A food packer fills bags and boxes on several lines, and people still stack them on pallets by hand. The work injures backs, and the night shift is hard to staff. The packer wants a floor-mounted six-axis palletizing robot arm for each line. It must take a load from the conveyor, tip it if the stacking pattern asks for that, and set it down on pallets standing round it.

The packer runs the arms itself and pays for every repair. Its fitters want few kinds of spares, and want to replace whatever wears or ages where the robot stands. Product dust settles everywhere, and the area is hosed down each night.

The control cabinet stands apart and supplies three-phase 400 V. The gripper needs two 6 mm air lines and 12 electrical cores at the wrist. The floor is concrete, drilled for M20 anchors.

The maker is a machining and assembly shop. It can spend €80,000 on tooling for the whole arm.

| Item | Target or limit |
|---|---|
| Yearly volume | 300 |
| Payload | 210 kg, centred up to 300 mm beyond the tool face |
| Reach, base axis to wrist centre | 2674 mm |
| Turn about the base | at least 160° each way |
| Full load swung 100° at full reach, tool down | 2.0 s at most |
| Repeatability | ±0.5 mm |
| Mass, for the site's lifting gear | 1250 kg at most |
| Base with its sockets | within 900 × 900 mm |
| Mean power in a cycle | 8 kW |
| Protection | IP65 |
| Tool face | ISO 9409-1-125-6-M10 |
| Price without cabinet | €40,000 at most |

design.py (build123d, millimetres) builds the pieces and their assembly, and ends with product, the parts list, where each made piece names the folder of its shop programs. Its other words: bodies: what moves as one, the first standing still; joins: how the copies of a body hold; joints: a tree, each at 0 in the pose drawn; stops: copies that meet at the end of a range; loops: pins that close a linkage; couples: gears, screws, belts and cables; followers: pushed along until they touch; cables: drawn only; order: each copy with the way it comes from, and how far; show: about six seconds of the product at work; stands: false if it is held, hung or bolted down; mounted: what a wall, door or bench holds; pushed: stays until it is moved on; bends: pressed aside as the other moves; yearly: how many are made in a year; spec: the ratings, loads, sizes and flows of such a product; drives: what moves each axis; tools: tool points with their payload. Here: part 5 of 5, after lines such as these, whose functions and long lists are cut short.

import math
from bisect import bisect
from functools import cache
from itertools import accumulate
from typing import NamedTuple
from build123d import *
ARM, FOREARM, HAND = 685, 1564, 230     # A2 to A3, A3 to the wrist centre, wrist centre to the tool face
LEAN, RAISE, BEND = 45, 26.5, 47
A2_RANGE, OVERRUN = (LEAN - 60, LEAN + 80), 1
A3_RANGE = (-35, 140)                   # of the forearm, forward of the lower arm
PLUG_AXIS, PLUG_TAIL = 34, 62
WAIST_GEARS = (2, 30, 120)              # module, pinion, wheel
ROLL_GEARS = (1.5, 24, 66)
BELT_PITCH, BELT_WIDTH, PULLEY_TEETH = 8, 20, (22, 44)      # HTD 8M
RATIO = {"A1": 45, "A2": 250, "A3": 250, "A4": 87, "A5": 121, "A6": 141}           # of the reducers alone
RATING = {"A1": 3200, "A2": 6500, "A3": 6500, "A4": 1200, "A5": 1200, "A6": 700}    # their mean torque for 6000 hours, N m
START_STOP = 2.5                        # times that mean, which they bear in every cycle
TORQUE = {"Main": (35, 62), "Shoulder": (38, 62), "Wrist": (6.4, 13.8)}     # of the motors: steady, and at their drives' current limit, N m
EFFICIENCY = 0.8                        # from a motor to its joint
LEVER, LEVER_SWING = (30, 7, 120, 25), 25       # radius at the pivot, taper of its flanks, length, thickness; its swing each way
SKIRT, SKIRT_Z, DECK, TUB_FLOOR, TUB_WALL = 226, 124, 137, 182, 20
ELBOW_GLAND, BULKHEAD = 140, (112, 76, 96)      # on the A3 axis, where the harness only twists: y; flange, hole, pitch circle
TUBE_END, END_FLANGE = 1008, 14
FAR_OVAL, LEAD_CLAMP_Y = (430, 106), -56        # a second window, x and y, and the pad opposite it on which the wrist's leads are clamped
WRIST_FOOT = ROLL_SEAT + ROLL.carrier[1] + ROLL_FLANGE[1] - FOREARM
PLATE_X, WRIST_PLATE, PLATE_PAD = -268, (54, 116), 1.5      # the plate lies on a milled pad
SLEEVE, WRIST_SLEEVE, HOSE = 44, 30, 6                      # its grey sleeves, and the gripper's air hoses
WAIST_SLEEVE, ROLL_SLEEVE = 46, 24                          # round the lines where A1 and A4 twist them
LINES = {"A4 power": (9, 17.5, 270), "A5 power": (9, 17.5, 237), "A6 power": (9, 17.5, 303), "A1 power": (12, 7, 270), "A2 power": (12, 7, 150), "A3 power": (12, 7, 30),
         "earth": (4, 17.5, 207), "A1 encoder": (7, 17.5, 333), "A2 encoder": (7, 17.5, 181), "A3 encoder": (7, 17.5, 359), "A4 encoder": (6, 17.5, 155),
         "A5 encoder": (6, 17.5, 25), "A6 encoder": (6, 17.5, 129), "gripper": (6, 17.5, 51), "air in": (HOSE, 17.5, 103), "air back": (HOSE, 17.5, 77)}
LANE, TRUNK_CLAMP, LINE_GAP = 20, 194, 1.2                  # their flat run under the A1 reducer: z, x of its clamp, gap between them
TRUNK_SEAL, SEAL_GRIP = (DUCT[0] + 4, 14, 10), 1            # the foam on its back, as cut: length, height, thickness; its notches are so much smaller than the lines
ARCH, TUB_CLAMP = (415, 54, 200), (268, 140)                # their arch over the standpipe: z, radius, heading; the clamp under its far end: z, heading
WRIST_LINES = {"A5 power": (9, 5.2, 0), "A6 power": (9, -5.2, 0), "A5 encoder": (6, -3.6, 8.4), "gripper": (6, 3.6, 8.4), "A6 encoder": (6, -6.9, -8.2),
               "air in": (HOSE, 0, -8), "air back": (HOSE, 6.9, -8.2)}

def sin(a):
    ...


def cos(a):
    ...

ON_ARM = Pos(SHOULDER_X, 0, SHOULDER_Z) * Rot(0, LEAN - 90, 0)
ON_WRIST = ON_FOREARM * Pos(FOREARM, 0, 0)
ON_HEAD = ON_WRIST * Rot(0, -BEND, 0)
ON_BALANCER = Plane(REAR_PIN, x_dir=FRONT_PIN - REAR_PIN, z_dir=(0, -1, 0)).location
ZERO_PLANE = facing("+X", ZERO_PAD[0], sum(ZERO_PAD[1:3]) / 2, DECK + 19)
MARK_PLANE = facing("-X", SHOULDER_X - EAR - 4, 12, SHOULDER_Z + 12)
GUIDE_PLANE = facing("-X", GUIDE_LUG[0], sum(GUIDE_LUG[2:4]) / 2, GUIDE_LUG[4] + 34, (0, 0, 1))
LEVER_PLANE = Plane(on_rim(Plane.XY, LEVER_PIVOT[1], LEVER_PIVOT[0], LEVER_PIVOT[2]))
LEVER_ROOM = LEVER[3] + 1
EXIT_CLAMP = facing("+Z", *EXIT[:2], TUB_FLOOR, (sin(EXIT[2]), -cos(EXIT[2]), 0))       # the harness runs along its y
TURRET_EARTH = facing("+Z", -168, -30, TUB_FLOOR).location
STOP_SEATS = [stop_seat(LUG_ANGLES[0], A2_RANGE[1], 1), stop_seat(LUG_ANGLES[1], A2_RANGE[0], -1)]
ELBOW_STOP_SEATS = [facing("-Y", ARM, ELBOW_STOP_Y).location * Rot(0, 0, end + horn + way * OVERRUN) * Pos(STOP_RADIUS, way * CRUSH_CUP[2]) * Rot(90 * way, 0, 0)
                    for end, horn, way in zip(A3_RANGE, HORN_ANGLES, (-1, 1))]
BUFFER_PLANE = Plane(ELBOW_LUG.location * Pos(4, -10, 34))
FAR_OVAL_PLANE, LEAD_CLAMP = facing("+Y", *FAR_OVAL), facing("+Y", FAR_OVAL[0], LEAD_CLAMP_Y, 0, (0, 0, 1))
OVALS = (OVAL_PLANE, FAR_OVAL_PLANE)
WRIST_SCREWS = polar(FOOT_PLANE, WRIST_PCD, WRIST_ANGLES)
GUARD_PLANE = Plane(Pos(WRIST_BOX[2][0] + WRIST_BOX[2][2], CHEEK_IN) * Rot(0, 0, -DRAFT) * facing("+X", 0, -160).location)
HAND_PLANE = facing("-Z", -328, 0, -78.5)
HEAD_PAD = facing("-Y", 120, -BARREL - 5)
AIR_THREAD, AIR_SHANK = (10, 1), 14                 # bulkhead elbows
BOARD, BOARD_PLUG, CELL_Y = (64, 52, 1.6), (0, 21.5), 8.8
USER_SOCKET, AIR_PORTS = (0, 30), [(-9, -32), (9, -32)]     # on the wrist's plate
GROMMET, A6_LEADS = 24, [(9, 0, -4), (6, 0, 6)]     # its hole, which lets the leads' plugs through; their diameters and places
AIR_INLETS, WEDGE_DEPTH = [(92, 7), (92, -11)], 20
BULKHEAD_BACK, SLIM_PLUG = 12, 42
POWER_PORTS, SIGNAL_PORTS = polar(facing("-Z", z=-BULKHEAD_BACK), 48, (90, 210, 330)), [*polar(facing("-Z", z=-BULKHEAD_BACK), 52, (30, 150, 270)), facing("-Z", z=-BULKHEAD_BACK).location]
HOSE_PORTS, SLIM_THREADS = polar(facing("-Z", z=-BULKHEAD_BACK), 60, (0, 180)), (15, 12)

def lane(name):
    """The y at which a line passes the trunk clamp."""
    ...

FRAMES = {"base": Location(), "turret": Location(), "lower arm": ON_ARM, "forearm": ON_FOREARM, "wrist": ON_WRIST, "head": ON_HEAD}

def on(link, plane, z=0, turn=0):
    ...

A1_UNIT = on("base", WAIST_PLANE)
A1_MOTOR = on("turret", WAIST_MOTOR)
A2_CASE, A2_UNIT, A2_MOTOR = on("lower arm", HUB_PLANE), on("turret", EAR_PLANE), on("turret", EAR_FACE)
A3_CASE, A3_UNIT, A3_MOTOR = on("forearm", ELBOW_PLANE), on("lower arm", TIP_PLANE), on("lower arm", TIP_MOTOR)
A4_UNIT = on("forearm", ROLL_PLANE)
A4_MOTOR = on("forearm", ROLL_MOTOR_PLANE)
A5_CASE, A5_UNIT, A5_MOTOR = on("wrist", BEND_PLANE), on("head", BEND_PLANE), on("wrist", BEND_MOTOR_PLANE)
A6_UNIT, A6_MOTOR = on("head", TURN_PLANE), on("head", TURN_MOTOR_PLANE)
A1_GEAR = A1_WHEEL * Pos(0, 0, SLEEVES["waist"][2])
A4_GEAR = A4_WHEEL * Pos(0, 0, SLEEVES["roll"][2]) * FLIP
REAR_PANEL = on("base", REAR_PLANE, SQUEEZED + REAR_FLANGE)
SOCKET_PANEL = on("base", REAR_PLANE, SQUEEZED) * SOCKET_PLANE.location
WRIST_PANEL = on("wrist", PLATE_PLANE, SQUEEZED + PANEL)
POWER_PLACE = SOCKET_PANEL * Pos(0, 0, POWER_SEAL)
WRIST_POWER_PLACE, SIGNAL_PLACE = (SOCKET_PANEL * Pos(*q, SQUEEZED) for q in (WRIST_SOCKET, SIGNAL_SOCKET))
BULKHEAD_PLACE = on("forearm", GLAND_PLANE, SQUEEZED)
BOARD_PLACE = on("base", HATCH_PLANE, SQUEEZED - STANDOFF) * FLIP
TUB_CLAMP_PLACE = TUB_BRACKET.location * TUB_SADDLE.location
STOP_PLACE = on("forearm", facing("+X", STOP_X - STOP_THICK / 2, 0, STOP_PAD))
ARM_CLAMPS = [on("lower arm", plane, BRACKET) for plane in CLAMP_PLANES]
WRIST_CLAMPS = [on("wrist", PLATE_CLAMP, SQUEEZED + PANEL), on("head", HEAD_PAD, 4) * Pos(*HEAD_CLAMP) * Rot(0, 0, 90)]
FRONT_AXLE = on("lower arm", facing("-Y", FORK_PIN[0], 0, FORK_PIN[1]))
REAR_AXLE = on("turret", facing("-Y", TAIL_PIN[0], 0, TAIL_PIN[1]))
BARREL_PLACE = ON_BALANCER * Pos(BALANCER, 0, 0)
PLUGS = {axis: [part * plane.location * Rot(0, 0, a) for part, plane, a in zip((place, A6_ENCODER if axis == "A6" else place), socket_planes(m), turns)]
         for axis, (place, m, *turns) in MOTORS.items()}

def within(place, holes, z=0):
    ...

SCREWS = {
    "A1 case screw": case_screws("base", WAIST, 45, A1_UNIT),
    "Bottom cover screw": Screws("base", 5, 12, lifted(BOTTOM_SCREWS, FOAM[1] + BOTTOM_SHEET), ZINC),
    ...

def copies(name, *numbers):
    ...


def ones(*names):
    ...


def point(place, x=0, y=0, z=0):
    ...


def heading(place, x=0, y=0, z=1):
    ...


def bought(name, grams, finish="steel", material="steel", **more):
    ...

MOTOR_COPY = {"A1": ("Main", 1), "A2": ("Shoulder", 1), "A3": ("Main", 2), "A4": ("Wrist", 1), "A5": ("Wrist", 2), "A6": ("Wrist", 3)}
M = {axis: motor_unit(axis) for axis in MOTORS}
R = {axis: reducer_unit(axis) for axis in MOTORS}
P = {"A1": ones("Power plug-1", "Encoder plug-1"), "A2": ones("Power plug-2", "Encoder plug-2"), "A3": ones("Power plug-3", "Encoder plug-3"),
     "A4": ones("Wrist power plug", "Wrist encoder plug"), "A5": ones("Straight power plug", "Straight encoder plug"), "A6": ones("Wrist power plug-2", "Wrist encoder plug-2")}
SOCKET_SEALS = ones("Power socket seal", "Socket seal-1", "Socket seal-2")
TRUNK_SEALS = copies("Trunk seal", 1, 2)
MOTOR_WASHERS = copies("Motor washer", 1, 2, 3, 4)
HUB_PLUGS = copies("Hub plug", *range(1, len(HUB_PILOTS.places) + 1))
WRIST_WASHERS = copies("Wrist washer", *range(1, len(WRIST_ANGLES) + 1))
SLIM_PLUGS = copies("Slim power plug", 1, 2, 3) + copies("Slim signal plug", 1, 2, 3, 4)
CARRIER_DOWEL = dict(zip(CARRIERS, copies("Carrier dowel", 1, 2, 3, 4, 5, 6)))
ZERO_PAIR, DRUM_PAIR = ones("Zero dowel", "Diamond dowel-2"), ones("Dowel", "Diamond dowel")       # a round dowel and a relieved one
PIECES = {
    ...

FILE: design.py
    "Rod band": bought("band clamp 78", 45, "stainless steel", "stainless steel"), "Barrel band": bought("band clamp 84", 48, "stainless steel", "stainless steel"),
    **{name: {"bought": f"{s.standard} M{s.size}x{s.length}", "finish": s.finish} for name, s in SCREWS.items()},
}

BODIES = {
    "base": ones("Base", "Trunk clamp", "Earth washer", "Bottom gasket", "Bottom cover", "Connector gasket", "Connector plate", "Power socket", "Signal socket", "Wrist power socket", "Battery board",
                 "Battery hatch", "Hatch gasket", "Cable guard")
    + SOCKET_SEALS + TRUNK_SEALS + copies("Air fitting", 3, 4) + copies("Standoff", 1, 2, 3, 4) + R["A1"][:4],
    "turret": ones("Turret", "A1 cable tube", "Tube liner", "Standpipe", "Tube grommet", "Drip collar", "Waist seal", "Tub bracket", "Earth lug", "Lock washer", "Zero block", "Zero mark", "Harness guide",
                   "Harness clamp", "Input seal", "Shoulder buffer-1", "Shoulder buffer-2", "Rear pin", "Rear cap", "Grease nipple", "Harness clamp-4", "Stop pin")
    + ZERO_PAIR + [R["A1"][4], R["A2"][4]] + M["A1"][:-1] + M["A2"][:-1] + P["A1"] + P["A2"],
    "lower arm": ones("Lower arm", "Lower bracket", "Upper bracket", "Harness clamp-2", "Harness clamp-3", "Input seal-2", "Front pin", "Front cap", "Spacer", "Thrust washer", "Grease nipple-2")
    + copies("Shoulder buffer", 3, 4) + HUB_PLUGS + R["A2"][:4] + [R["A3"][4]] + M["A3"][:-1] + P["A3"],
    "forearm": ones("Elbow housing", "Elbow gasket", "Harness gland", "Elbow buffer", "Buffer", "Forearm tube", "Lead clamp", "Roll drum", "Roll stop", "Tube seal")
    + copies("Oval gasket", 1, 2) + copies("Oval cover", 1, 2) + DRUM_PAIR + ["Dowel-2"] + SLIM_PLUGS + R["A3"][:4] + R["A4"][:4] + M["A4"][:-1] + P["A4"],
    "wrist": ones("Roll flange", "A4 cable tube", "Wrist body", "Input bearing outer", "Motor plate", "Belt", "Belt gasket", "Belt cover", "Wrist gasket", "Wrist plate", "User socket", "Grommet",
                  "Air fitting-1", "Air fitting-2", "Wrist guard", "Wrist clamp", "Belt side seal", "Dowel-3", "Roll liner", "Roll grommet", "Hand gasket", "Hand cover")
    + MOTOR_WASHERS + WRIST_WASHERS + [R["A4"][4]] + R["A5"][:4] + M["A5"][:-1] + P["A5"],
    "head": ones("Head", "Head bracket", "Wrist clamp-2") + [R["A5"][4]] + R["A6"][:4] + M["A6"][:-1] + P["A6"],
    "flange": ["Tool flange-1", "Sealing cap-1", R["A6"][4]],
    "stop lever": ["Stop lever-1"],
    "A1 gear": ["A1 centre gear-1", R["A1"][5]], "A1 rotor": ["A1 pinion-1", M["A1"][-1]],
    "A2 rotor": [R["A2"][5], M["A2"][-1]], "A3 rotor": [R["A3"][5], M["A3"][-1]],
    "A4 gear": ["A4 centre gear-1", R["A4"][5]], "A4 rotor": ["A4 pinion-1", M["A4"][-1]],
    "A5 input": ["Input pulley-1", "Input bearing inner-1", "Pulley key-1", "Shim-1", "End washer-1", R["A5"][5]], "A5 rotor": ["Motor pulley-1", M["A5"][-1]],
    "A6 rotor": [R["A6"][5], M["A6"][-1]],
    "balancer rod": ones("Balancer rod", "Rear eye", "Boot", "Rod band", "Needle bearing", "Eye seal", "Shoulder seal"),
    "balancer barrel": ones("Balancer barrel", "Barrel band", "Needle bearing-2", "Eye seal-2", "Shoulder seal-2"),
}
for screw_name, entry in SCREWS.items():
    BODIES[entry.body] += copies(screw_name)
for body, dowel in zip(("turret", "turret", "lower arm", "wrist", "head", "flange"), CARRIER_DOWEL.values()):
    BODIES[body].append(dowel)


def hinge(name, fixed, moving, place, way=1, **more):
    return {"name": name, "type": "hinge", "on": fixed, "moves": moving, "at": point(place), "axis": heading(place, z=way), **more}


def reduction(axis, follows, ratio, against):
    return {"follows": follows, "drive": axis, "ratio": ratio, "between": [R[axis][5], R[axis][against]], "unit": True}


def drive(axis, gearing, speed):
    """Rated and peak: what the motor gives at the joint, or what the reducer bears if that is less."""
    steady, peak = (torque * RATIO[axis] * gearing * EFFICIENCY // 10 * 10 for torque in TORQUE[MOTOR_COPY[axis][0]])
    return {"joint": axis, "by": [M[axis][0], M[axis][-1]], "rated": min(steady, RATING[axis]), "peak": min(peak, START_STOP * RATING[axis]), "speed": speed, "brake": True}


def put(names, place=None, travel=100, way=(0, 0, 1)):
    step = {"put": ones(*names) if isinstance(names, (list, tuple)) else [names if names[0] == "@" else ones(names)[0]]}
    return step | ({"from": heading(place, *way), "travel": travel} if place is not None else {})


def fasten(name, extra=20, together=32):
    """One step for each direction in which the screws of that name go in, and for each batch of so many together."""
    s, steps = SCREWS[name], {}
    for k, (copy, place) in enumerate(zip(copies(name), s.places)):
        steps.setdefault((k // together, *(round(v, 3) for v in heading(place))), (place, []))[1].append(copy)
    return [put(names, place, s.length + extra) for place, names in steps.values()]


def group(name, *steps):
    return {"group": name, "steps": list(steps)}


UP, DOWN, AHEAD, BACK = (0, 0, 1), (0, 0, -1), (1, 0, 0), (-1, 0, 0)


def reducer_group(axis, place, *more):
    case, *rest = R[axis]
    return group(f"{axis} reducer", put([case, *rest[:2], *rest[3:]]), put(rest[2], place, 80, DOWN), put(CARRIER_DOWEL[axis], place, 15), *more)


def plug_in(axis):
    return [put(name, place, 20) for name, place in zip(P[axis], PLUGS[axis])]


BALANCER_SWING = {"at": point(REAR_AXLE), "axis": heading(REAR_AXLE), "angle": 20}
LEVER_TIPPED = {"at": point(LEVER_PLANE.location, 0, -LEVER[2], LEVER_ROOM / 2), "axis": heading(LEVER_PLANE.location, 1, 0, 0), "angle": 18}       # its tip goes into the track first
# The balancer goes in uncharged: it slides onto its rear pin and swings up into the fork. The motor plate's screws are tightened once the belt is tensioned.
# Each diamond dowel is pressed in with its lands square to the line from its joint's pilot or round dowel.
ORDER = [
    reducer_group("A1", A1_UNIT, put("A1 centre gear", A1_GEAR, 30), *fasten("A1 gear screw"), put("Waist seal", A1_UNIT, 30, DOWN)),
    group("connector plate", put("Connector plate"), put(SOCKET_SEALS, SOCKET_PANEL, 10), put("Power socket", SOCKET_PANEL, 30), *fasten("Power socket screw"),
          put(["Signal socket", "Wrist power socket"], SOCKET_PANEL, 30), *fasten("Signal socket screw"), put(copies("Air fitting", 3, 4), REAR_PANEL, 20)),
    group("cable tube", put("A1 cable tube"), put("Tube liner", A1_UNIT, 25, DOWN)),
    group("trunk clamp", put("Trunk clamp"), *[put(name, A1_UNIT, 20, AHEAD) for name in TRUNK_SEALS]),
    group("pedestal", put("Base"), put("@A1 reducer", A1_UNIT, 140), *fasten("A1 case screw", 40), put("Turret", A1_UNIT, 100), *fasten("A1 carrier screw", 70),
          put("@cable tube", A1_UNIT, 460), *fasten("A1 tube screw", 300), put("Standpipe", A1_UNIT, 300), put("Tube grommet", A1_UNIT, 240), put("Cable guard", A1_UNIT, 50, DOWN),
          put("Connector gasket", REAR_PANEL, 20), put("@connector plate", REAR_PANEL, 30), *fasten("Connector plate screw"),
          put("@trunk clamp", A1_UNIT, 50, DOWN), *fasten("Trunk clamp screw"), put("Bottom gasket", A1_UNIT, 20, DOWN), put("Bottom cover", A1_UNIT, 20, DOWN), *fasten("Bottom cover screw")),
    put("@pedestal"),
    group("hatch", put("Battery hatch"), put(copies("Standoff", 1, 2, 3, 4), BOARD_PLACE, 15), put("Battery board", BOARD_PLACE, 30), *fasten("Board screw")),
    put("Hatch gasket", A1_UNIT, 20), put("@hatch", A1_UNIT, 45), *fasten("Hatch screw"), put("Earth washer", A1_UNIT, 20), *fasten("Earth screw"),
    put(ZERO_PAIR, ZERO_PLANE.location, 15), put("Zero block", ZERO_PLANE.location, 40), *fasten("Zero block screw"),
    {**put("Stop lever", LEVER_PLANE.location, 60, (0, cos(LEVER_TIPPED["angle"]), sin(LEVER_TIPPED["angle"]))), "turn": LEVER_TIPPED},
    put("Stop pin", LEVER_PLANE.location, 50), *fasten("Stop pin screw"),
    *[put(name, seat, 20) for name, seat in zip(copies("Shoulder buffer", 1, 2), STOP_SEATS)], *fasten("Shoulder buffer screw", 30),
    put("Harness clamp", A1_UNIT, 320), *fasten("Exit clamp screw", 300), *fasten("Turret grease plug"), *fasten("A2 inlet plug"),
    put("Earth lug", A1_UNIT, 320), put("Lock washer", A1_UNIT, 320), *fasten("Turret earth screw", 300),
    put("Tub bracket", A1_UNIT, 300), *fasten("Tub bracket screw", 280), put("Harness clamp-4", TUB_CLAMP_PLACE, 50), *fasten("Tub clamp screw"),
    put("Zero mark", MARK_PLANE.location, 20), *fasten("Zero mark screw"), put("Harness guide", GUIDE_PLANE.location, 70), *fasten("Guide screw"),
    group("A1 motor", put(M["A1"]), put("A1 pinion", A1_MOTOR, 80, DOWN), *fasten("A1 pinion screw")),
    put("@A1 motor", A1_MOTOR, 400), *fasten("A1 motor screw", 280), *plug_in("A1"), put("Drip collar", A1_UNIT, 240),
    reducer_group("A2", A2_CASE),
    group("lower arm", put("Lower arm"), put(HUB_PLUGS, A2_CASE, 12, DOWN), put("@A2 reducer", A2_CASE, 95), *fasten("A2 case screw")),
    put("@lower arm", A2_CASE, 300, DOWN), *fasten("A2 carrier screw", 30), put("Input seal", A2_MOTOR, 40),
    put(M["A2"], A2_MOTOR, 100), *fasten("A2 motor screw", 320), *plug_in("A2"),
    group("balancer", put(["Balancer barrel", "Balancer rod"]), put("Barrel band", ON_BALANCER, 260, (-1, 0, 0)), put("Boot", ON_BALANCER, 240, (-1, 0, 0)),
          put("Rod band", ON_BALANCER, 60, (-1, 0, 0)), put("Rear eye", ON_BALANCER, 40, (-1, 0, 0)), put(copies("Needle bearing", 1, 2), ON_BALANCER, 60),
          put(copies("Eye seal", 1, 2), ON_BALANCER, 20), put(copies("Shoulder seal", 1, 2), ON_BALANCER, 20, DOWN)),
    put("Rear pin", REAR_AXLE, 80), {**put("@balancer", REAR_AXLE, 200), "turn": BALANCER_SWING},
    put("Grease nipple", REAR_AXLE, 15), put("Rear cap", REAR_AXLE, 30), *fasten("Rear cap screw"),
    group("front pin", put("Front pin"), put("Grease nipple-2", FRONT_AXLE, 15, DOWN)),
    put(["Spacer", "Thrust washer"], FRONT_AXLE, 200, (-1, -0.4, 0)), put("@front pin", FRONT_AXLE, 230), put("Front cap", FRONT_AXLE, 40), *fasten("Front cap screw"),
    *[put(name, ON_ARM * seat, 20) for name, seat in zip(copies("Shoulder buffer", 3, 4), ELBOW_STOP_SEATS)], *fasten("Elbow stop screw with thread lock", 30),
    reducer_group("A3", A3_CASE),
    group("elbow", put("Elbow housing"), put("@A3 reducer", A3_CASE, 145), *fasten("A3 case screw", 40), put("Elbow buffer", on("forearm", BUFFER_PLANE), 20),
          *fasten("Elbow grease plug"), put("Dowel-2", A4_UNIT, 15)),
    put("@elbow", A3_CASE, 150, DOWN), *fasten("A3 carrier screw", 70), put("Input seal-2", A3_MOTOR, 90), *fasten("Arm grease plug"), *fasten("A3 inlet plug"),
    put(M["A3"], A3_MOTOR, 150), *fasten("A3 motor screw", 280), *plug_in("A3"),
    put(["Lower bracket", "Upper bracket"], A3_MOTOR, 30), *fasten("Bracket screw"), put(copies("Harness clamp", 2, 3), A3_MOTOR, 30), *fasten("Arm clamp screw"),
    put("Forearm tube", A4_UNIT, 40), *fasten("Forearm screw", 10, 4), put(DRUM_PAIR, A4_UNIT, 20),
    reducer_group("A4", A4_UNIT, put("A4 centre gear", A4_GEAR, 30), *fasten("A4 gear screw")),
    group("A4 motor", put(M["A4"]), put("A4 pinion", A4_MOTOR, 50, DOWN), *fasten("A4 pinion screw")),
    group("drum", put("Roll drum"), put("Tube seal", A4_UNIT, 120), put("@A4 motor", A4_MOTOR, 60), *fasten("A4 motor screw", 180), *plug_in("A4"),
          put("@A4 reducer", A4_UNIT, 100), *fasten("A4 case screw"), *fasten("Drum grease plug"),
          put("Roll stop", STOP_PLACE, 50, (0, 1, 0)), *fasten("Stop screw"), put("Buffer", STOP_PLACE, 14, DOWN)),
    put("@drum", A4_UNIT, 280), *fasten("Drum screw", 4, 4),
    put("Lead clamp", on("forearm", LEAD_CLAMP), 180), *fasten("Lead clamp screw", 170),
    *[put(f"Oval {part}-{k}", on("forearm", plane), 20) for k, plane in enumerate(OVALS, 1) for part in ("gasket", "cover")], *fasten("Oval cover screw"),
    group("roll tube", put("A4 cable tube"), put("Roll liner", A4_UNIT, 25, DOWN)),
    group("roll flange", put("Roll flange"), put("Dowel-3", A4_UNIT, 15)),
    put("@roll flange", A4_UNIT, 20), *fasten("A4 carrier screw"), put("@roll tube", A4_UNIT, 170), *fasten("A4 tube screw"), put("Roll grommet", A4_UNIT, 25),
    reducer_group("A5", A5_CASE),
    group("A5 motor", put(M["A5"]), put("Motor plate", A5_MOTOR, 60, DOWN), put(MOTOR_WASHERS, A5_MOTOR, 180), *fasten("A5 motor screw", 180), put("Motor pulley", A5_MOTOR, 60, DOWN), *fasten("Motor pulley screw")),
    group("wrist plate", put("Wrist plate"), put("User socket", WRIST_PANEL, 25), put("Grommet", WRIST_PANEL, 15), put(copies("Air fitting", 1, 2), WRIST_PANEL, 20)),
    group("wrist", put("Wrist body"), put("@A5 reducer", A5_CASE, 340), *fasten("A5 case screw"), put("Belt side seal", A5_CASE, 50, DOWN), put(["Input bearing outer", "Input bearing inner"], A5_CASE, 70, DOWN),
          put("@A5 motor", A5_MOTOR, 220, DOWN), *fasten("Motor plate screw"),
          put("Shim", A5_CASE, 20, DOWN), put("Pulley key", A5_CASE, 10, (1, 0, 0)), put("Belt", A5_CASE, 40, DOWN), put("Input pulley", A5_CASE, 60, DOWN), put("End washer", A5_CASE, 20, DOWN), *fasten("Input pulley screw"),
          put("Belt gasket", A5_CASE, 60, DOWN), put("Belt cover", A5_CASE, 60, DOWN), *fasten("Belt cover screw"), *fasten("Wrist grease plug")),
    put("@wrist", A4_UNIT, 30), *[put(name, place, 30, AHEAD) for name, place in zip(WRIST_WASHERS, within(ON_WRIST, WRIST_SCREWS))], *fasten("Wrist screw"),
    *[{"put": [name], "path": [[round(length * v, 2) for v in heading(ON_WRIST, *way)] for length, way in ((14, BACK), (15, (0, inward, 0)), (100, DOWN))]} for name, inward in zip(P["A5"], (-1, 1))],
    put("Hand gasket", on("wrist", HAND_PLANE), 20), put("Hand cover", on("wrist", HAND_PLANE), 20), *fasten("Hand cover screw"),
    put("Wrist gasket", WRIST_PANEL, 20), put("@wrist plate", WRIST_PANEL, 30), *fasten("Wrist plate screw"), put("Wrist clamp", WRIST_PANEL, 20), *fasten("Wrist clamp screw"),
    put("Head", A5_UNIT, 260), *fasten("A5 carrier screw"),
    reducer_group("A6", A6_UNIT), put("@A6 reducer", A6_UNIT, 140), *fasten("A6 case screw"),
    put("Tool flange", A6_UNIT, 20), *fasten("Tool flange screw", 30), put("Sealing cap", A6_UNIT, 30), *fasten("Flange grease plug"),
    {"put": M["A6"], "path": [[round(48 * v, 2) for v in heading(A6_MOTOR)], [round(200 * v, 2) for v in heading(ON_HEAD, 0, -1, 0)]]},
    *fasten("A6 motor screw"), *plug_in("A6"), *fasten("Head grease plug"), put("Wrist guard", on("wrist", GUARD_PLANE), 30), *fasten("Guard screw"),
    put("Head bracket", on("head", HEAD_PAD), 20), *fasten("Head bracket screw"), put("Wrist clamp-2", on("head", HEAD_PAD), 20), *fasten("Head clamp screw"),
    group("bulkhead", put("Harness gland"), put("Elbow gasket", BULKHEAD_PLACE, 35, DOWN), put(SLIM_PLUGS, BULKHEAD_PLACE, 20, DOWN)),
    put("@bulkhead", BULKHEAD_PLACE, 80), *fasten("Gland screw"),
]


def via(link, where, way, frame=None):
    """A point of a cable and its heading there, given in the link's frame."""
    frame = FRAMES[link] if frame is None else frame
    return [link, point(frame, *where), heading(frame, *way)]


def plug_end(link, axis, k):
    """Where a lead enters a motor's plug."""
    if axis == "A5":
        return via(link, (0, 0, PLUG_AXIS), DOWN, PLUGS[axis][k])
    return via(link, (PLUG_TAIL, 0, PLUG_AXIS - 4), (-1, 0, 0), PLUGS[axis][k])


def cable(d, finish, *through):
    return {"d": d, "finish": finish, "through": list(through)}


ORANGE, GREEN, GREY, BLUE = "#e2661c rubber", "#3f9a5f rubber", "#b9bac2 fabric", "#2f6fd0 plastic"
WRIST_LOOP = [via("wrist", (-160, -132, 44), (1, -0.3, 0.55)), via("wrist", (-70, -152, 56), (1, -0.1, -0.35)), via("head", (0, -128, -8), (1, 0.7, -0.5))]
# Where each line leaves the back of its socket or fitting: the place, and x, y and z in it
LINE_STARTS = {**{f"A{4 + k} power": (WRIST_POWER_PLACE, 5.5 * cos(180 + 120 * k), 5.5 * sin(180 + 120 * k), -16) for k in range(3)},
               **{f"A{1 + k} power": (POWER_PLACE, 15 * k - 22, 0, -18) for k in range(3)}, "earth": (POWER_PLACE, 22, 0, -18),
               **{f"A{1 + k} encoder": (SIGNAL_PLACE, 7 * cos(180 + 60 * k), 7 * sin(180 + 60 * k), -16) for k in range(6)}, "gripper": (SIGNAL_PLACE, 0, 0, -16),
               **{name: (REAR_PANEL, *inlet, -AIR_SHANK) for name, inlet in zip(("air in", "air back"), AIR_INLETS)}}


def bundle_stations():
    """The middle of the harness in the turret, as points and headings: over the arch, down through the tub's clamp and round toward the exit."""
    (top, r, turn), (z, leave), up = ARCH, TUB_CLAMP, Vector(UP)
    out, on_floor = Vector(cos(turn), sin(turn)), Vector(cos(leave), sin(leave))
    bend = z - 9 - TUB_FLOOR - SLEEVE / 2
    return [(up * (top - 25), up), *[(out * r * (1 - cos(a)) + up * (top + r * sin(a)), out * sin(a) + up * cos(a)) for a in range(0, 181, 45)],
            *[(out * 2 * r + on_floor * bend * (1 - cos(a)) + up * (z - 9 - bend * sin(a)), on_floor * sin(a) - up * cos(a)) for a in (0, 45, 90)],
            (EXIT_CLAMP.from_local_coords((0, -12, SLEEVE / 2)), EXIT_CLAMP.y_dir)]


def up_the_waist(name, stations=10):
    """A line from its socket through the trunk clamp, under the guard and up the A1 tube, then in its place in the bundle for so many stations."""
    (d, radius, angle), (socket, *start) = LINES[name], LINE_STARTS[name]
    offset, last = Vector(radius * cos(angle), radius * sin(angle)), Vector(UP)
    (x, y, _), r = offset, max(3.5 * d, 24)
    z = LANE + 0.2 * x
    points = [via("base", start, DOWN, socket), *[via("base", (TRUNK_CLAMP + u, lane(name), LANE), BACK) for u in (12 + TRUNK_SEAL[2], -10)],
              *[via("base", (x + r - r * sin(a), y, z + r - r * cos(a)), (-cos(a), 0, sin(a))) for a in (0, 45, 90)]]
    for where, way in bundle_stations()[:stations]:
        if last.cross(way).length > 0.01:
            offset = offset.rotate(Axis((0, 0, 0), last.cross(way)), last.get_angle(way))
        points.append(via("turret", tuple(where + offset), tuple(way)))
        last = way
    return points


def from_bulkhead(port, y, z):
    """From a plug or a coupling inside the elbow, round into the forearm."""
    u, v, _ = port.position
    return [via("forearm", (0, 0, 0 if port in HOSE_PORTS else SLIM_PLUG), UP, BULKHEAD_PLACE * port), via("forearm", (u + 70, 20 + y, -v), AHEAD), via("forearm", (300, y, z), AHEAD)]


ROLL_RUN = [(FAR_OVAL[0] - 20, LEAD_CLAMP_Y + ROLL_SLEEVE / 2), (FAR_OVAL[0] + 20, LEAD_CLAMP_Y + ROLL_SLEEVE / 2), (790, -34), (885, -30), (TUBE_END + 2, 0)]     # x, y of the sleeve in the forearm


def to_wrist(port, name):
    """From the elbow's bulkhead into the sleeve at the lead clamp, past the A4 motor, and through the A4 tube's liner and grommet."""
    _, y, z = WRIST_LINES[name]
    return [*from_bulkhead(port, y, z)[:2], *[via("forearm", (u, v + 0.8 * y, 0.8 * z), AHEAD) for u, v in ROLL_RUN], *[via("wrist", (WRIST_FOOT + u, y, z), AHEAD) for u in (-21, 0)]]


# Supply, all from the cabinet through the base's three sockets; the cabinet holds the mains switch, the fuses, the six servo drives
# and the two-channel stop circuit, which takes the drives' torque off and drops the brakes. Each drive limits its current to its joint's peak.
#   Main motors, 400 V three-phase, one drive each: A1 17 A (27 A peak), A2 18.5 A (30 A), A3 17 A (30 A), on 4 mm2 through the Han socket.
#   Wrist motors, 400 V three-phase, one drive each: 6 A (13 A peak), on 1.5 mm2 through the 19-pole socket.
#     Each motor has contacts and a plug of its own; the drives end a peak after 3 s.
#   Brakes, 24 V from the cabinet's brake outputs, on two cores of each orange lead: A1 to A3 1.3 A each, on signal poles of their Han modules;
#     A4 to A6 0.8 A each, through the 19-pole socket, which so has 16 poles in use: nine phases, six for the brakes and earth.
#   Encoders, 5 V 0.2 A each from their drive; green leads. Each reads its motor's winding sensor and sends that with its data, so the six take 24 poles
#     of the 37-pole socket. The 3.6 V back-up from the battery board joins their leads behind that socket and takes no pole; its lead lets the hatch be lifted out.
#   Earth: the base's M8 screw, a 6 mm2 wire from the Han socket's frame to the turret, and a core of each orange lead, which earths the link that its motor is screwed to.
#   Gripper: 24 V 2 A and signals on 12 more poles of the 37-pole socket, in a black lead to the wrist's socket; two air hoses, 6 bar, from plate to plate.
#   The harness is one piece from the base's sockets to the plugs of A1 to A3 and the elbow's bulkhead: every motor has its own two leads, of torsion cable for 360 degrees a metre.
#     They are clamped side by side in the base and lie still under the guard. A1 twists them all the way from the tube's foot, over the arch, to the tub's clamp,
#   From the bulkhead's sockets A4 to A6 have leads of their own. A4 twists those to the wrist over the 0.7 m from the lead clamp to the roll grommet: 285 degrees a metre.
CABLES = [
    *[cable(d, BLUE if "air" in name else ORANGE if "power" in name else GREEN if "encoder" in name else "black rubber", *up_the_waist(name))
      for name, (d, *_) in LINES.items() if name not in ("A1 power", "A1 encoder", "earth")],
    cable(12, ORANGE, *up_the_waist("A1 power", 9), via("turret", (-180, 30, 256), (-0.1, 0, 1)), via("turret", (-172, 20, 342), UP), plug_end("turret", "A1", 0)),
    cable(7, GREEN, *up_the_waist("A1 encoder", 9), via("turret", (-186, 52, 262), (-0.2, 0.1, 1)), via("turret", (-184, 36, 430), UP), plug_end("turret", "A1", 1)),
    cable(4, "#9fb428 rubber", *up_the_waist("earth", 8), via("turret", (22, 0, 3.2), BACK, TURRET_EARTH)),
    cable(WAIST_SLEEVE, "black fabric", via("base", (0, 0, 70), UP), via("turret", (0, 0, ARCH[0] - 25), UP)),
    cable(4, "black rubber", via("base", (*BOARD_PLUG, 8), UP, BOARD_PLACE), via("base", (338, 50, 75), (-1, -0.5, 0)), via("base", (302, 28, 76), BACK), via("base", (282, 50, 76), (0, 1, 0)),
          via("base", (306, 78, 76), AHEAD), via("base", (0, 9, -16), UP, SIGNAL_PLACE)),
    cable(SLEEVE, GREY, *[via("turret", (0, v, SLEEVE / 2 + z), (0, 1, 0), EXIT_CLAMP.location) for v, z in ((-14, 0), (130, 4))], via("turret", (-460, 150, 196), (-1, -0.4, -0.1)),
          via("turret", (-560, 72, 176), (-0.7, -1, -0.2)),
          via("turret", (-620, -35, 146), (-0.3, -1, -0.28)), via("turret", (-630, -250, 115), (0.22, -1, 0)), via("lower arm", (-200, -368, -34), (1, -0.22, 0)),
          via("lower arm", (0, -364, 24), (1, 0.12, 0.38)), via("lower arm", (0, 0, SLEEVE / 2), (0, -1, 0), ARM_CLAMPS[0]), via("lower arm", (293, -349, 52), (1, 0.03, -0.25)),
          via("lower arm", (0, 0, SLEEVE / 2), (0, -1, 0), ARM_CLAMPS[1]), via("lower arm", (570, -302, -112), (1, 0.5, -1)), via("lower arm", (645, -195, -237), (0.2, 1, -0.75)),
          via("lower arm", (640, -50, -294), (-0.1, 1, -0.1)), via("lower arm", (660, ELBOW_GLAND + 31, -272), (0.1, 1, 0.1)), via("lower arm", (675, ELBOW_GLAND + 167, -136), (0.1, 0, 1)),
          via("forearm", (0, 0, 30), DOWN, BULKHEAD_PLACE), via("forearm", (0, 0, 15), DOWN, BULKHEAD_PLACE)),
    cable(12, ORANGE, via("turret", (10, 135, 26), (0.3, 1, 0), EXIT_CLAMP.location), via("turret", (-327, 210, 210), (0, 1, 0.1)), plug_end("turret", "A2", 0)),
    cable(7, GREEN, via("turret", (12, 150, 20), (0.3, 1, 0), EXIT_CLAMP.location), via("turret", (-350, 290, 196), (0.15, 1, 0)), plug_end("turret", "A2", 1)),
    cable(12, ORANGE, via("lower arm", (462, -338, -32), (1, -0.3, -0.9)), via("lower arm", (512, -385, -104), (1, -0.5, 0)), plug_end("lower arm", "A3", 0)),
    cable(7, GREEN, via("lower arm", (470, -345, -24), (1, -0.3, -0.6)), via("lower arm", (548, -400, -100), (0.2, -1, -0.8)), via("lower arm", (560, -465, -134), (0.2, -1, 0)), plug_end("lower arm", "A3", 1)),
    cable(9, ORANGE, *from_bulkhead(POWER_PORTS[2], 20, -6), via("forearm", (620, 40, -14), AHEAD), via("forearm", (765, 52, -16), AHEAD), plug_end("forearm", "A4", 0)),
    cable(6, GREEN, *from_bulkhead(SIGNAL_PORTS[0], 16, 8), via("forearm", (600, 8, 4), AHEAD), plug_end("forearm", "A4", 1)),
    cable(9, ORANGE, *to_wrist(POWER_PORTS[0], "A5 power"), plug_end("wrist", "A5", 0)),
    cable(6, GREEN, *to_wrist(SIGNAL_PORTS[1], "A5 encoder"), plug_end("wrist", "A5", 1)),
    cable(9, ORANGE, *to_wrist(POWER_PORTS[1], "A6 power"), via("wrist", (-335, -28, -26), (1, -0.4, 0)), via("wrist", (PLATE_X - 14, -64, -10), (1, -0.9, 0.3)), via("wrist", (*A6_LEADS[0][1:], 0), UP, WRIST_PANEL),
          via("wrist", (0, 0, WRIST_SLEEVE / 2 + 3), (0, -1, 0), WRIST_CLAMPS[0]), *WRIST_LOOP,
          via("head", (52, -102, -24), (-0.2, 0.5, -1)), via("head", (20, -76, -50), (-1, 0.2, -0.6)), via("head", (-14, -80, -70), (-1, -0.2, -0.1)), plug_end("head", "A6", 0)),
    cable(6, GREEN, *to_wrist(SIGNAL_PORTS[3], "A6 encoder"), via("wrist", (-335, -20, -38), (1, -0.4, 0)), via("wrist", (PLATE_X - 20, -66, -18), (1, -0.7, 0.6)), via("wrist", (*A6_LEADS[1][1:], 0), UP, WRIST_PANEL),
          via("wrist", (7, 0, WRIST_SLEEVE / 2 + 5), (0, -1, 0), WRIST_CLAMPS[0]), *WRIST_LOOP,
          via("head", (62, -100, 14), (0.2, 0.2, 1)), via("head", (42, -76, 56), (-1, 0.3, 0.6)), via("head", (-15, -52, 72), (-1, 0.6, 0.1)), plug_end("head", "A6", 1)),
    cable(6, "black rubber", *to_wrist(SIGNAL_PORTS[2], "gripper"), via("wrist", (-335, -14, 22), (1, -0.4, 0.3)), via("wrist", (PLATE_X - 24, -58, 30), (1, -0.5, 0)), via("wrist", (*USER_SOCKET, -16), UP, WRIST_PANEL)),
    *[cable(HOSE, BLUE, *to_wrist(port, name), via("wrist", (-335, y, -44), (1, -0.3, 0)), via("wrist", (PLATE_X - 20 + u, -55, v - 8), (1, -0.7, 0.3)), via("wrist", (u, v, -AIR_SHANK), UP, WRIST_PANEL))
      for port, (u, v), name, y in zip(HOSE_PORTS, AIR_PORTS, ("air in", "air back"), (-12, 0))],
    cable(ROLL_SLEEVE, "black fabric", *[via("forearm", (u, v, 0), AHEAD) for u, v in ROLL_RUN], via("wrist", (WRIST_FOOT - 40, 0, 0), AHEAD)),
    cable(WRIST_SLEEVE, GREY, via("wrist", (0, 6, WRIST_SLEEVE / 2), (0, -1, 0), WRIST_CLAMPS[0]), *WRIST_LOOP, via("head", (0, -6, WRIST_SLEEVE / 2), (0, -1, 0), WRIST_CLAMPS[1])),
]

product = {
    "name": "Six-axis palletizing robot arm, 210 kg",
    "yearly": 300,
    "pieces": PIECES,
    "bodies": BODIES,
    "joins": [
        ["Input seal-1", "Turret-1", "press"], ["Input seal-2", "Lower arm-1", "press"], ["Tube seal-1", "Roll drum-1", "press"],
        ["Waist seal-1", R["A1"][4], "press"], ["Sealing cap-1", "Tool flange-1", "press"], ["Tube grommet-1", "Standpipe-1", "press"], ["Drip collar-1", "Tube grommet-1", "rests"],
        ["Roll liner-1", "A4 cable tube-1", "press"], ["Roll grommet-1", "A4 cable tube-1", "press"], *[[dowel, "Turret-1", "press"] for dowel in ZERO_PAIR],
        ["Standpipe-1", "A1 cable tube-1", "glue"], ["Tube liner-1", "A1 cable tube-1", "press"], ["Belt side seal-1", "Wrist body-1", "press"],
        ["Input bearing outer-1", "Wrist body-1", "press"], ["Input bearing inner-1", R["A5"][5], "press"],
        *[[dowel, "Forearm tube-1", "press"] for dowel in DRUM_PAIR], ["Dowel-2", "Elbow housing-1", "press"], ["Dowel-3", "Roll flange-1", "press"],
        *[[dowel, R[axis][4], "press"] for axis, dowel in CARRIER_DOWEL.items()],
        *[[f"{seal}-{k}", eye, "press"] for seal in ("Eye seal", "Shoulder seal") for k, eye in ((1, "Rear eye-1"), (2, "Balancer barrel-1"))],
        ["Rear pin-1", "Turret-1", "press"], *[[seal, "Trunk clamp-1", "glue"] for seal in TRUNK_SEALS],
        ["Needle bearing-1", "Rear eye-1", "press"], ["Needle bearing-2", "Balancer barrel-1", "press"],
        ["Rod band-1", "Boot-1", "clamp"], ["Boot-1", "Balancer rod-1", "press"], ["Pulley key-1", R["A5"][5], "press"], ["Barrel band-1", "Balancer barrel-1", "clamp"],
        ["User socket-1", "Wrist plate-1", "snap"], ["Grommet-1", "Wrist plate-1", "press"], *[[plug, "Lower arm-1", "press"] for plug in HUB_PLUGS],
    ],
    "joints": [     # the six ranges are the controller's limits
        hinge("A1", "base", "turret", A1_UNIT, range=[-180, 180]),
        hinge("A2", "turret", "lower arm", A2_UNIT, -1, range=list(A2_RANGE)),
        hinge("A3", "lower arm", "forearm", A3_UNIT, range=[end - LEAN - RAISE for end in A3_RANGE]),
        hinge("A4", "forearm", "wrist", A4_UNIT, range=[-200, 200]),
        hinge("A5", "wrist", "head", A5_UNIT, range=[-120 - BEND, 120 - BEND]),
        hinge("A6", "head", "flange", A6_UNIT, range=[-360, 360]),
        hinge("A1 gear", "turret", "A1 gear", A1_UNIT), hinge("A1 rotor", "turret", "A1 rotor", A1_MOTOR),
        hinge("A2 rotor", "turret", "A2 rotor", A2_MOTOR, -1), hinge("A3 rotor", "lower arm", "A3 rotor", A3_MOTOR),
        hinge("A4 gear", "forearm", "A4 gear", A4_UNIT), hinge("A4 rotor", "forearm", "A4 rotor", A4_MOTOR, -1),
        hinge("A5 input", "wrist", "A5 input", A5_UNIT), hinge("A5 rotor", "wrist", "A5 rotor", A5_MOTOR),
        hinge("A6 rotor", "head", "A6 rotor", A6_MOTOR, -1),
        hinge("balancer swing", "turret", "balancer rod", ON_BALANCER),
        {"name": "balancer stroke", "type": "slide", "on": "balancer rod", "moves": "balancer barrel", "at": point(ON_BALANCER, 400), "axis": heading(ON_BALANCER, 1, 0, 0), "range": [-153, 32]},
        hinge("A1 stop", "turret", "stop lever", LEVER_PLANE.location, range=[-LEVER_SWING, LEVER_SWING], holds_by="load"),
    ],
    "stops": [{"joint": "A1 stop", "at": way * LEVER_SWING, "between": ["Stop lever-1", "Turret-1"]} for way in (-1, 1)],
    "followers": [{"joint": "A1 stop", "between": ["Stop lever-1", "Base-1"], "pushed": True}],
    "loops": [{"between": ["balancer barrel", "lower arm"], "at": point(BARREL_PLACE), "axis": heading(BARREL_PLACE)}],

    "couples": [
        reduction("A1", "A1 gear", RATIO["A1"], 4), reduction("A2", "A2 rotor", RATIO["A2"], 0), reduction("A3", "A3 rotor", RATIO["A3"], 0),
        reduction("A4", "A4 gear", RATIO["A4"], 4), reduction("A5", "A5 input", RATIO["A5"], 4), reduction("A6", "A6 rotor", RATIO["A6"], 4),
        {"follows": "A1 rotor", "drive": "A1 gear", "ratio": -WAIST_GEARS[2] / WAIST_GEARS[1], "between": ["A1 pinion-1", "A1 centre gear-1"]},
        {"follows": "A4 rotor", "drive": "A4 gear", "ratio": -ROLL_GEARS[2] / ROLL_GEARS[1], "between": ["A4 pinion-1", "A4 centre gear-1"]},
        {"follows": "A5 rotor", "drive": "A5 input", "between": ["Motor pulley-1", "Input pulley-1"], "belt": "Belt-1"},
    ],
    "bends": [["Boot-1", "Balancer barrel-1"], ["Boot-1", "Barrel band-1"]],
    "drives": [drive("A1", WAIST_GEARS[2] / WAIST_GEARS[1], 100), drive("A2", 1, 90), drive("A3", 1, 90),
               drive("A4", ROLL_GEARS[2] / ROLL_GEARS[1], 120), drive("A5", PULLEY_TEETH[1] / PULLEY_TEETH[0], 120), drive("A6", 1, 200)],
    "tools": [{"on": "Tool flange-1", "at": point(ON_HEAD, HAND), "payload_kg": 210}],
    "cables": CABLES,
    "order": ORDER,
    "show": [
        {"move": {"A1": -50, "A2": 60, "A3": 10, "A5": 36.5}, "seconds": 1.6},
        {"move": {"A2": 85, "A3": 5, "A5": 16.5}, "seconds": 0.7},
        {"move": {"A2": 55, "A3": 0, "A5": 51.5}, "seconds": 0.7},
        {"move": {"A1": 50, "A6": 180}, "seconds": 1.2},
        {"move": {"A2": 80, "A3": 15, "A5": 11.5}, "seconds": 0.7},
        {"move": {"A1": 20, "A2": 30, "A3": 0, "A4": 90, "A5": 0}, "seconds": 1},
        {"move": {"A1": 0, "A2": 0, "A4": 0, "A6": 0}, "seconds": 1},
    ],
    "stands": False,
    "mounted": ["Base-1"],
    "spec": {"grams": 1110000, "volts": 400, "watts": 8000, "ip": 65, "mates": [["Tool flange-1", "PCD 125"]],       # watts: the mean draw in a cycle
             "loads": [{"on": "Tool flange-1", "newtons": 2060, "way": [0, 0, -1], "at": point(ON_HEAD, HAND)}]},
}
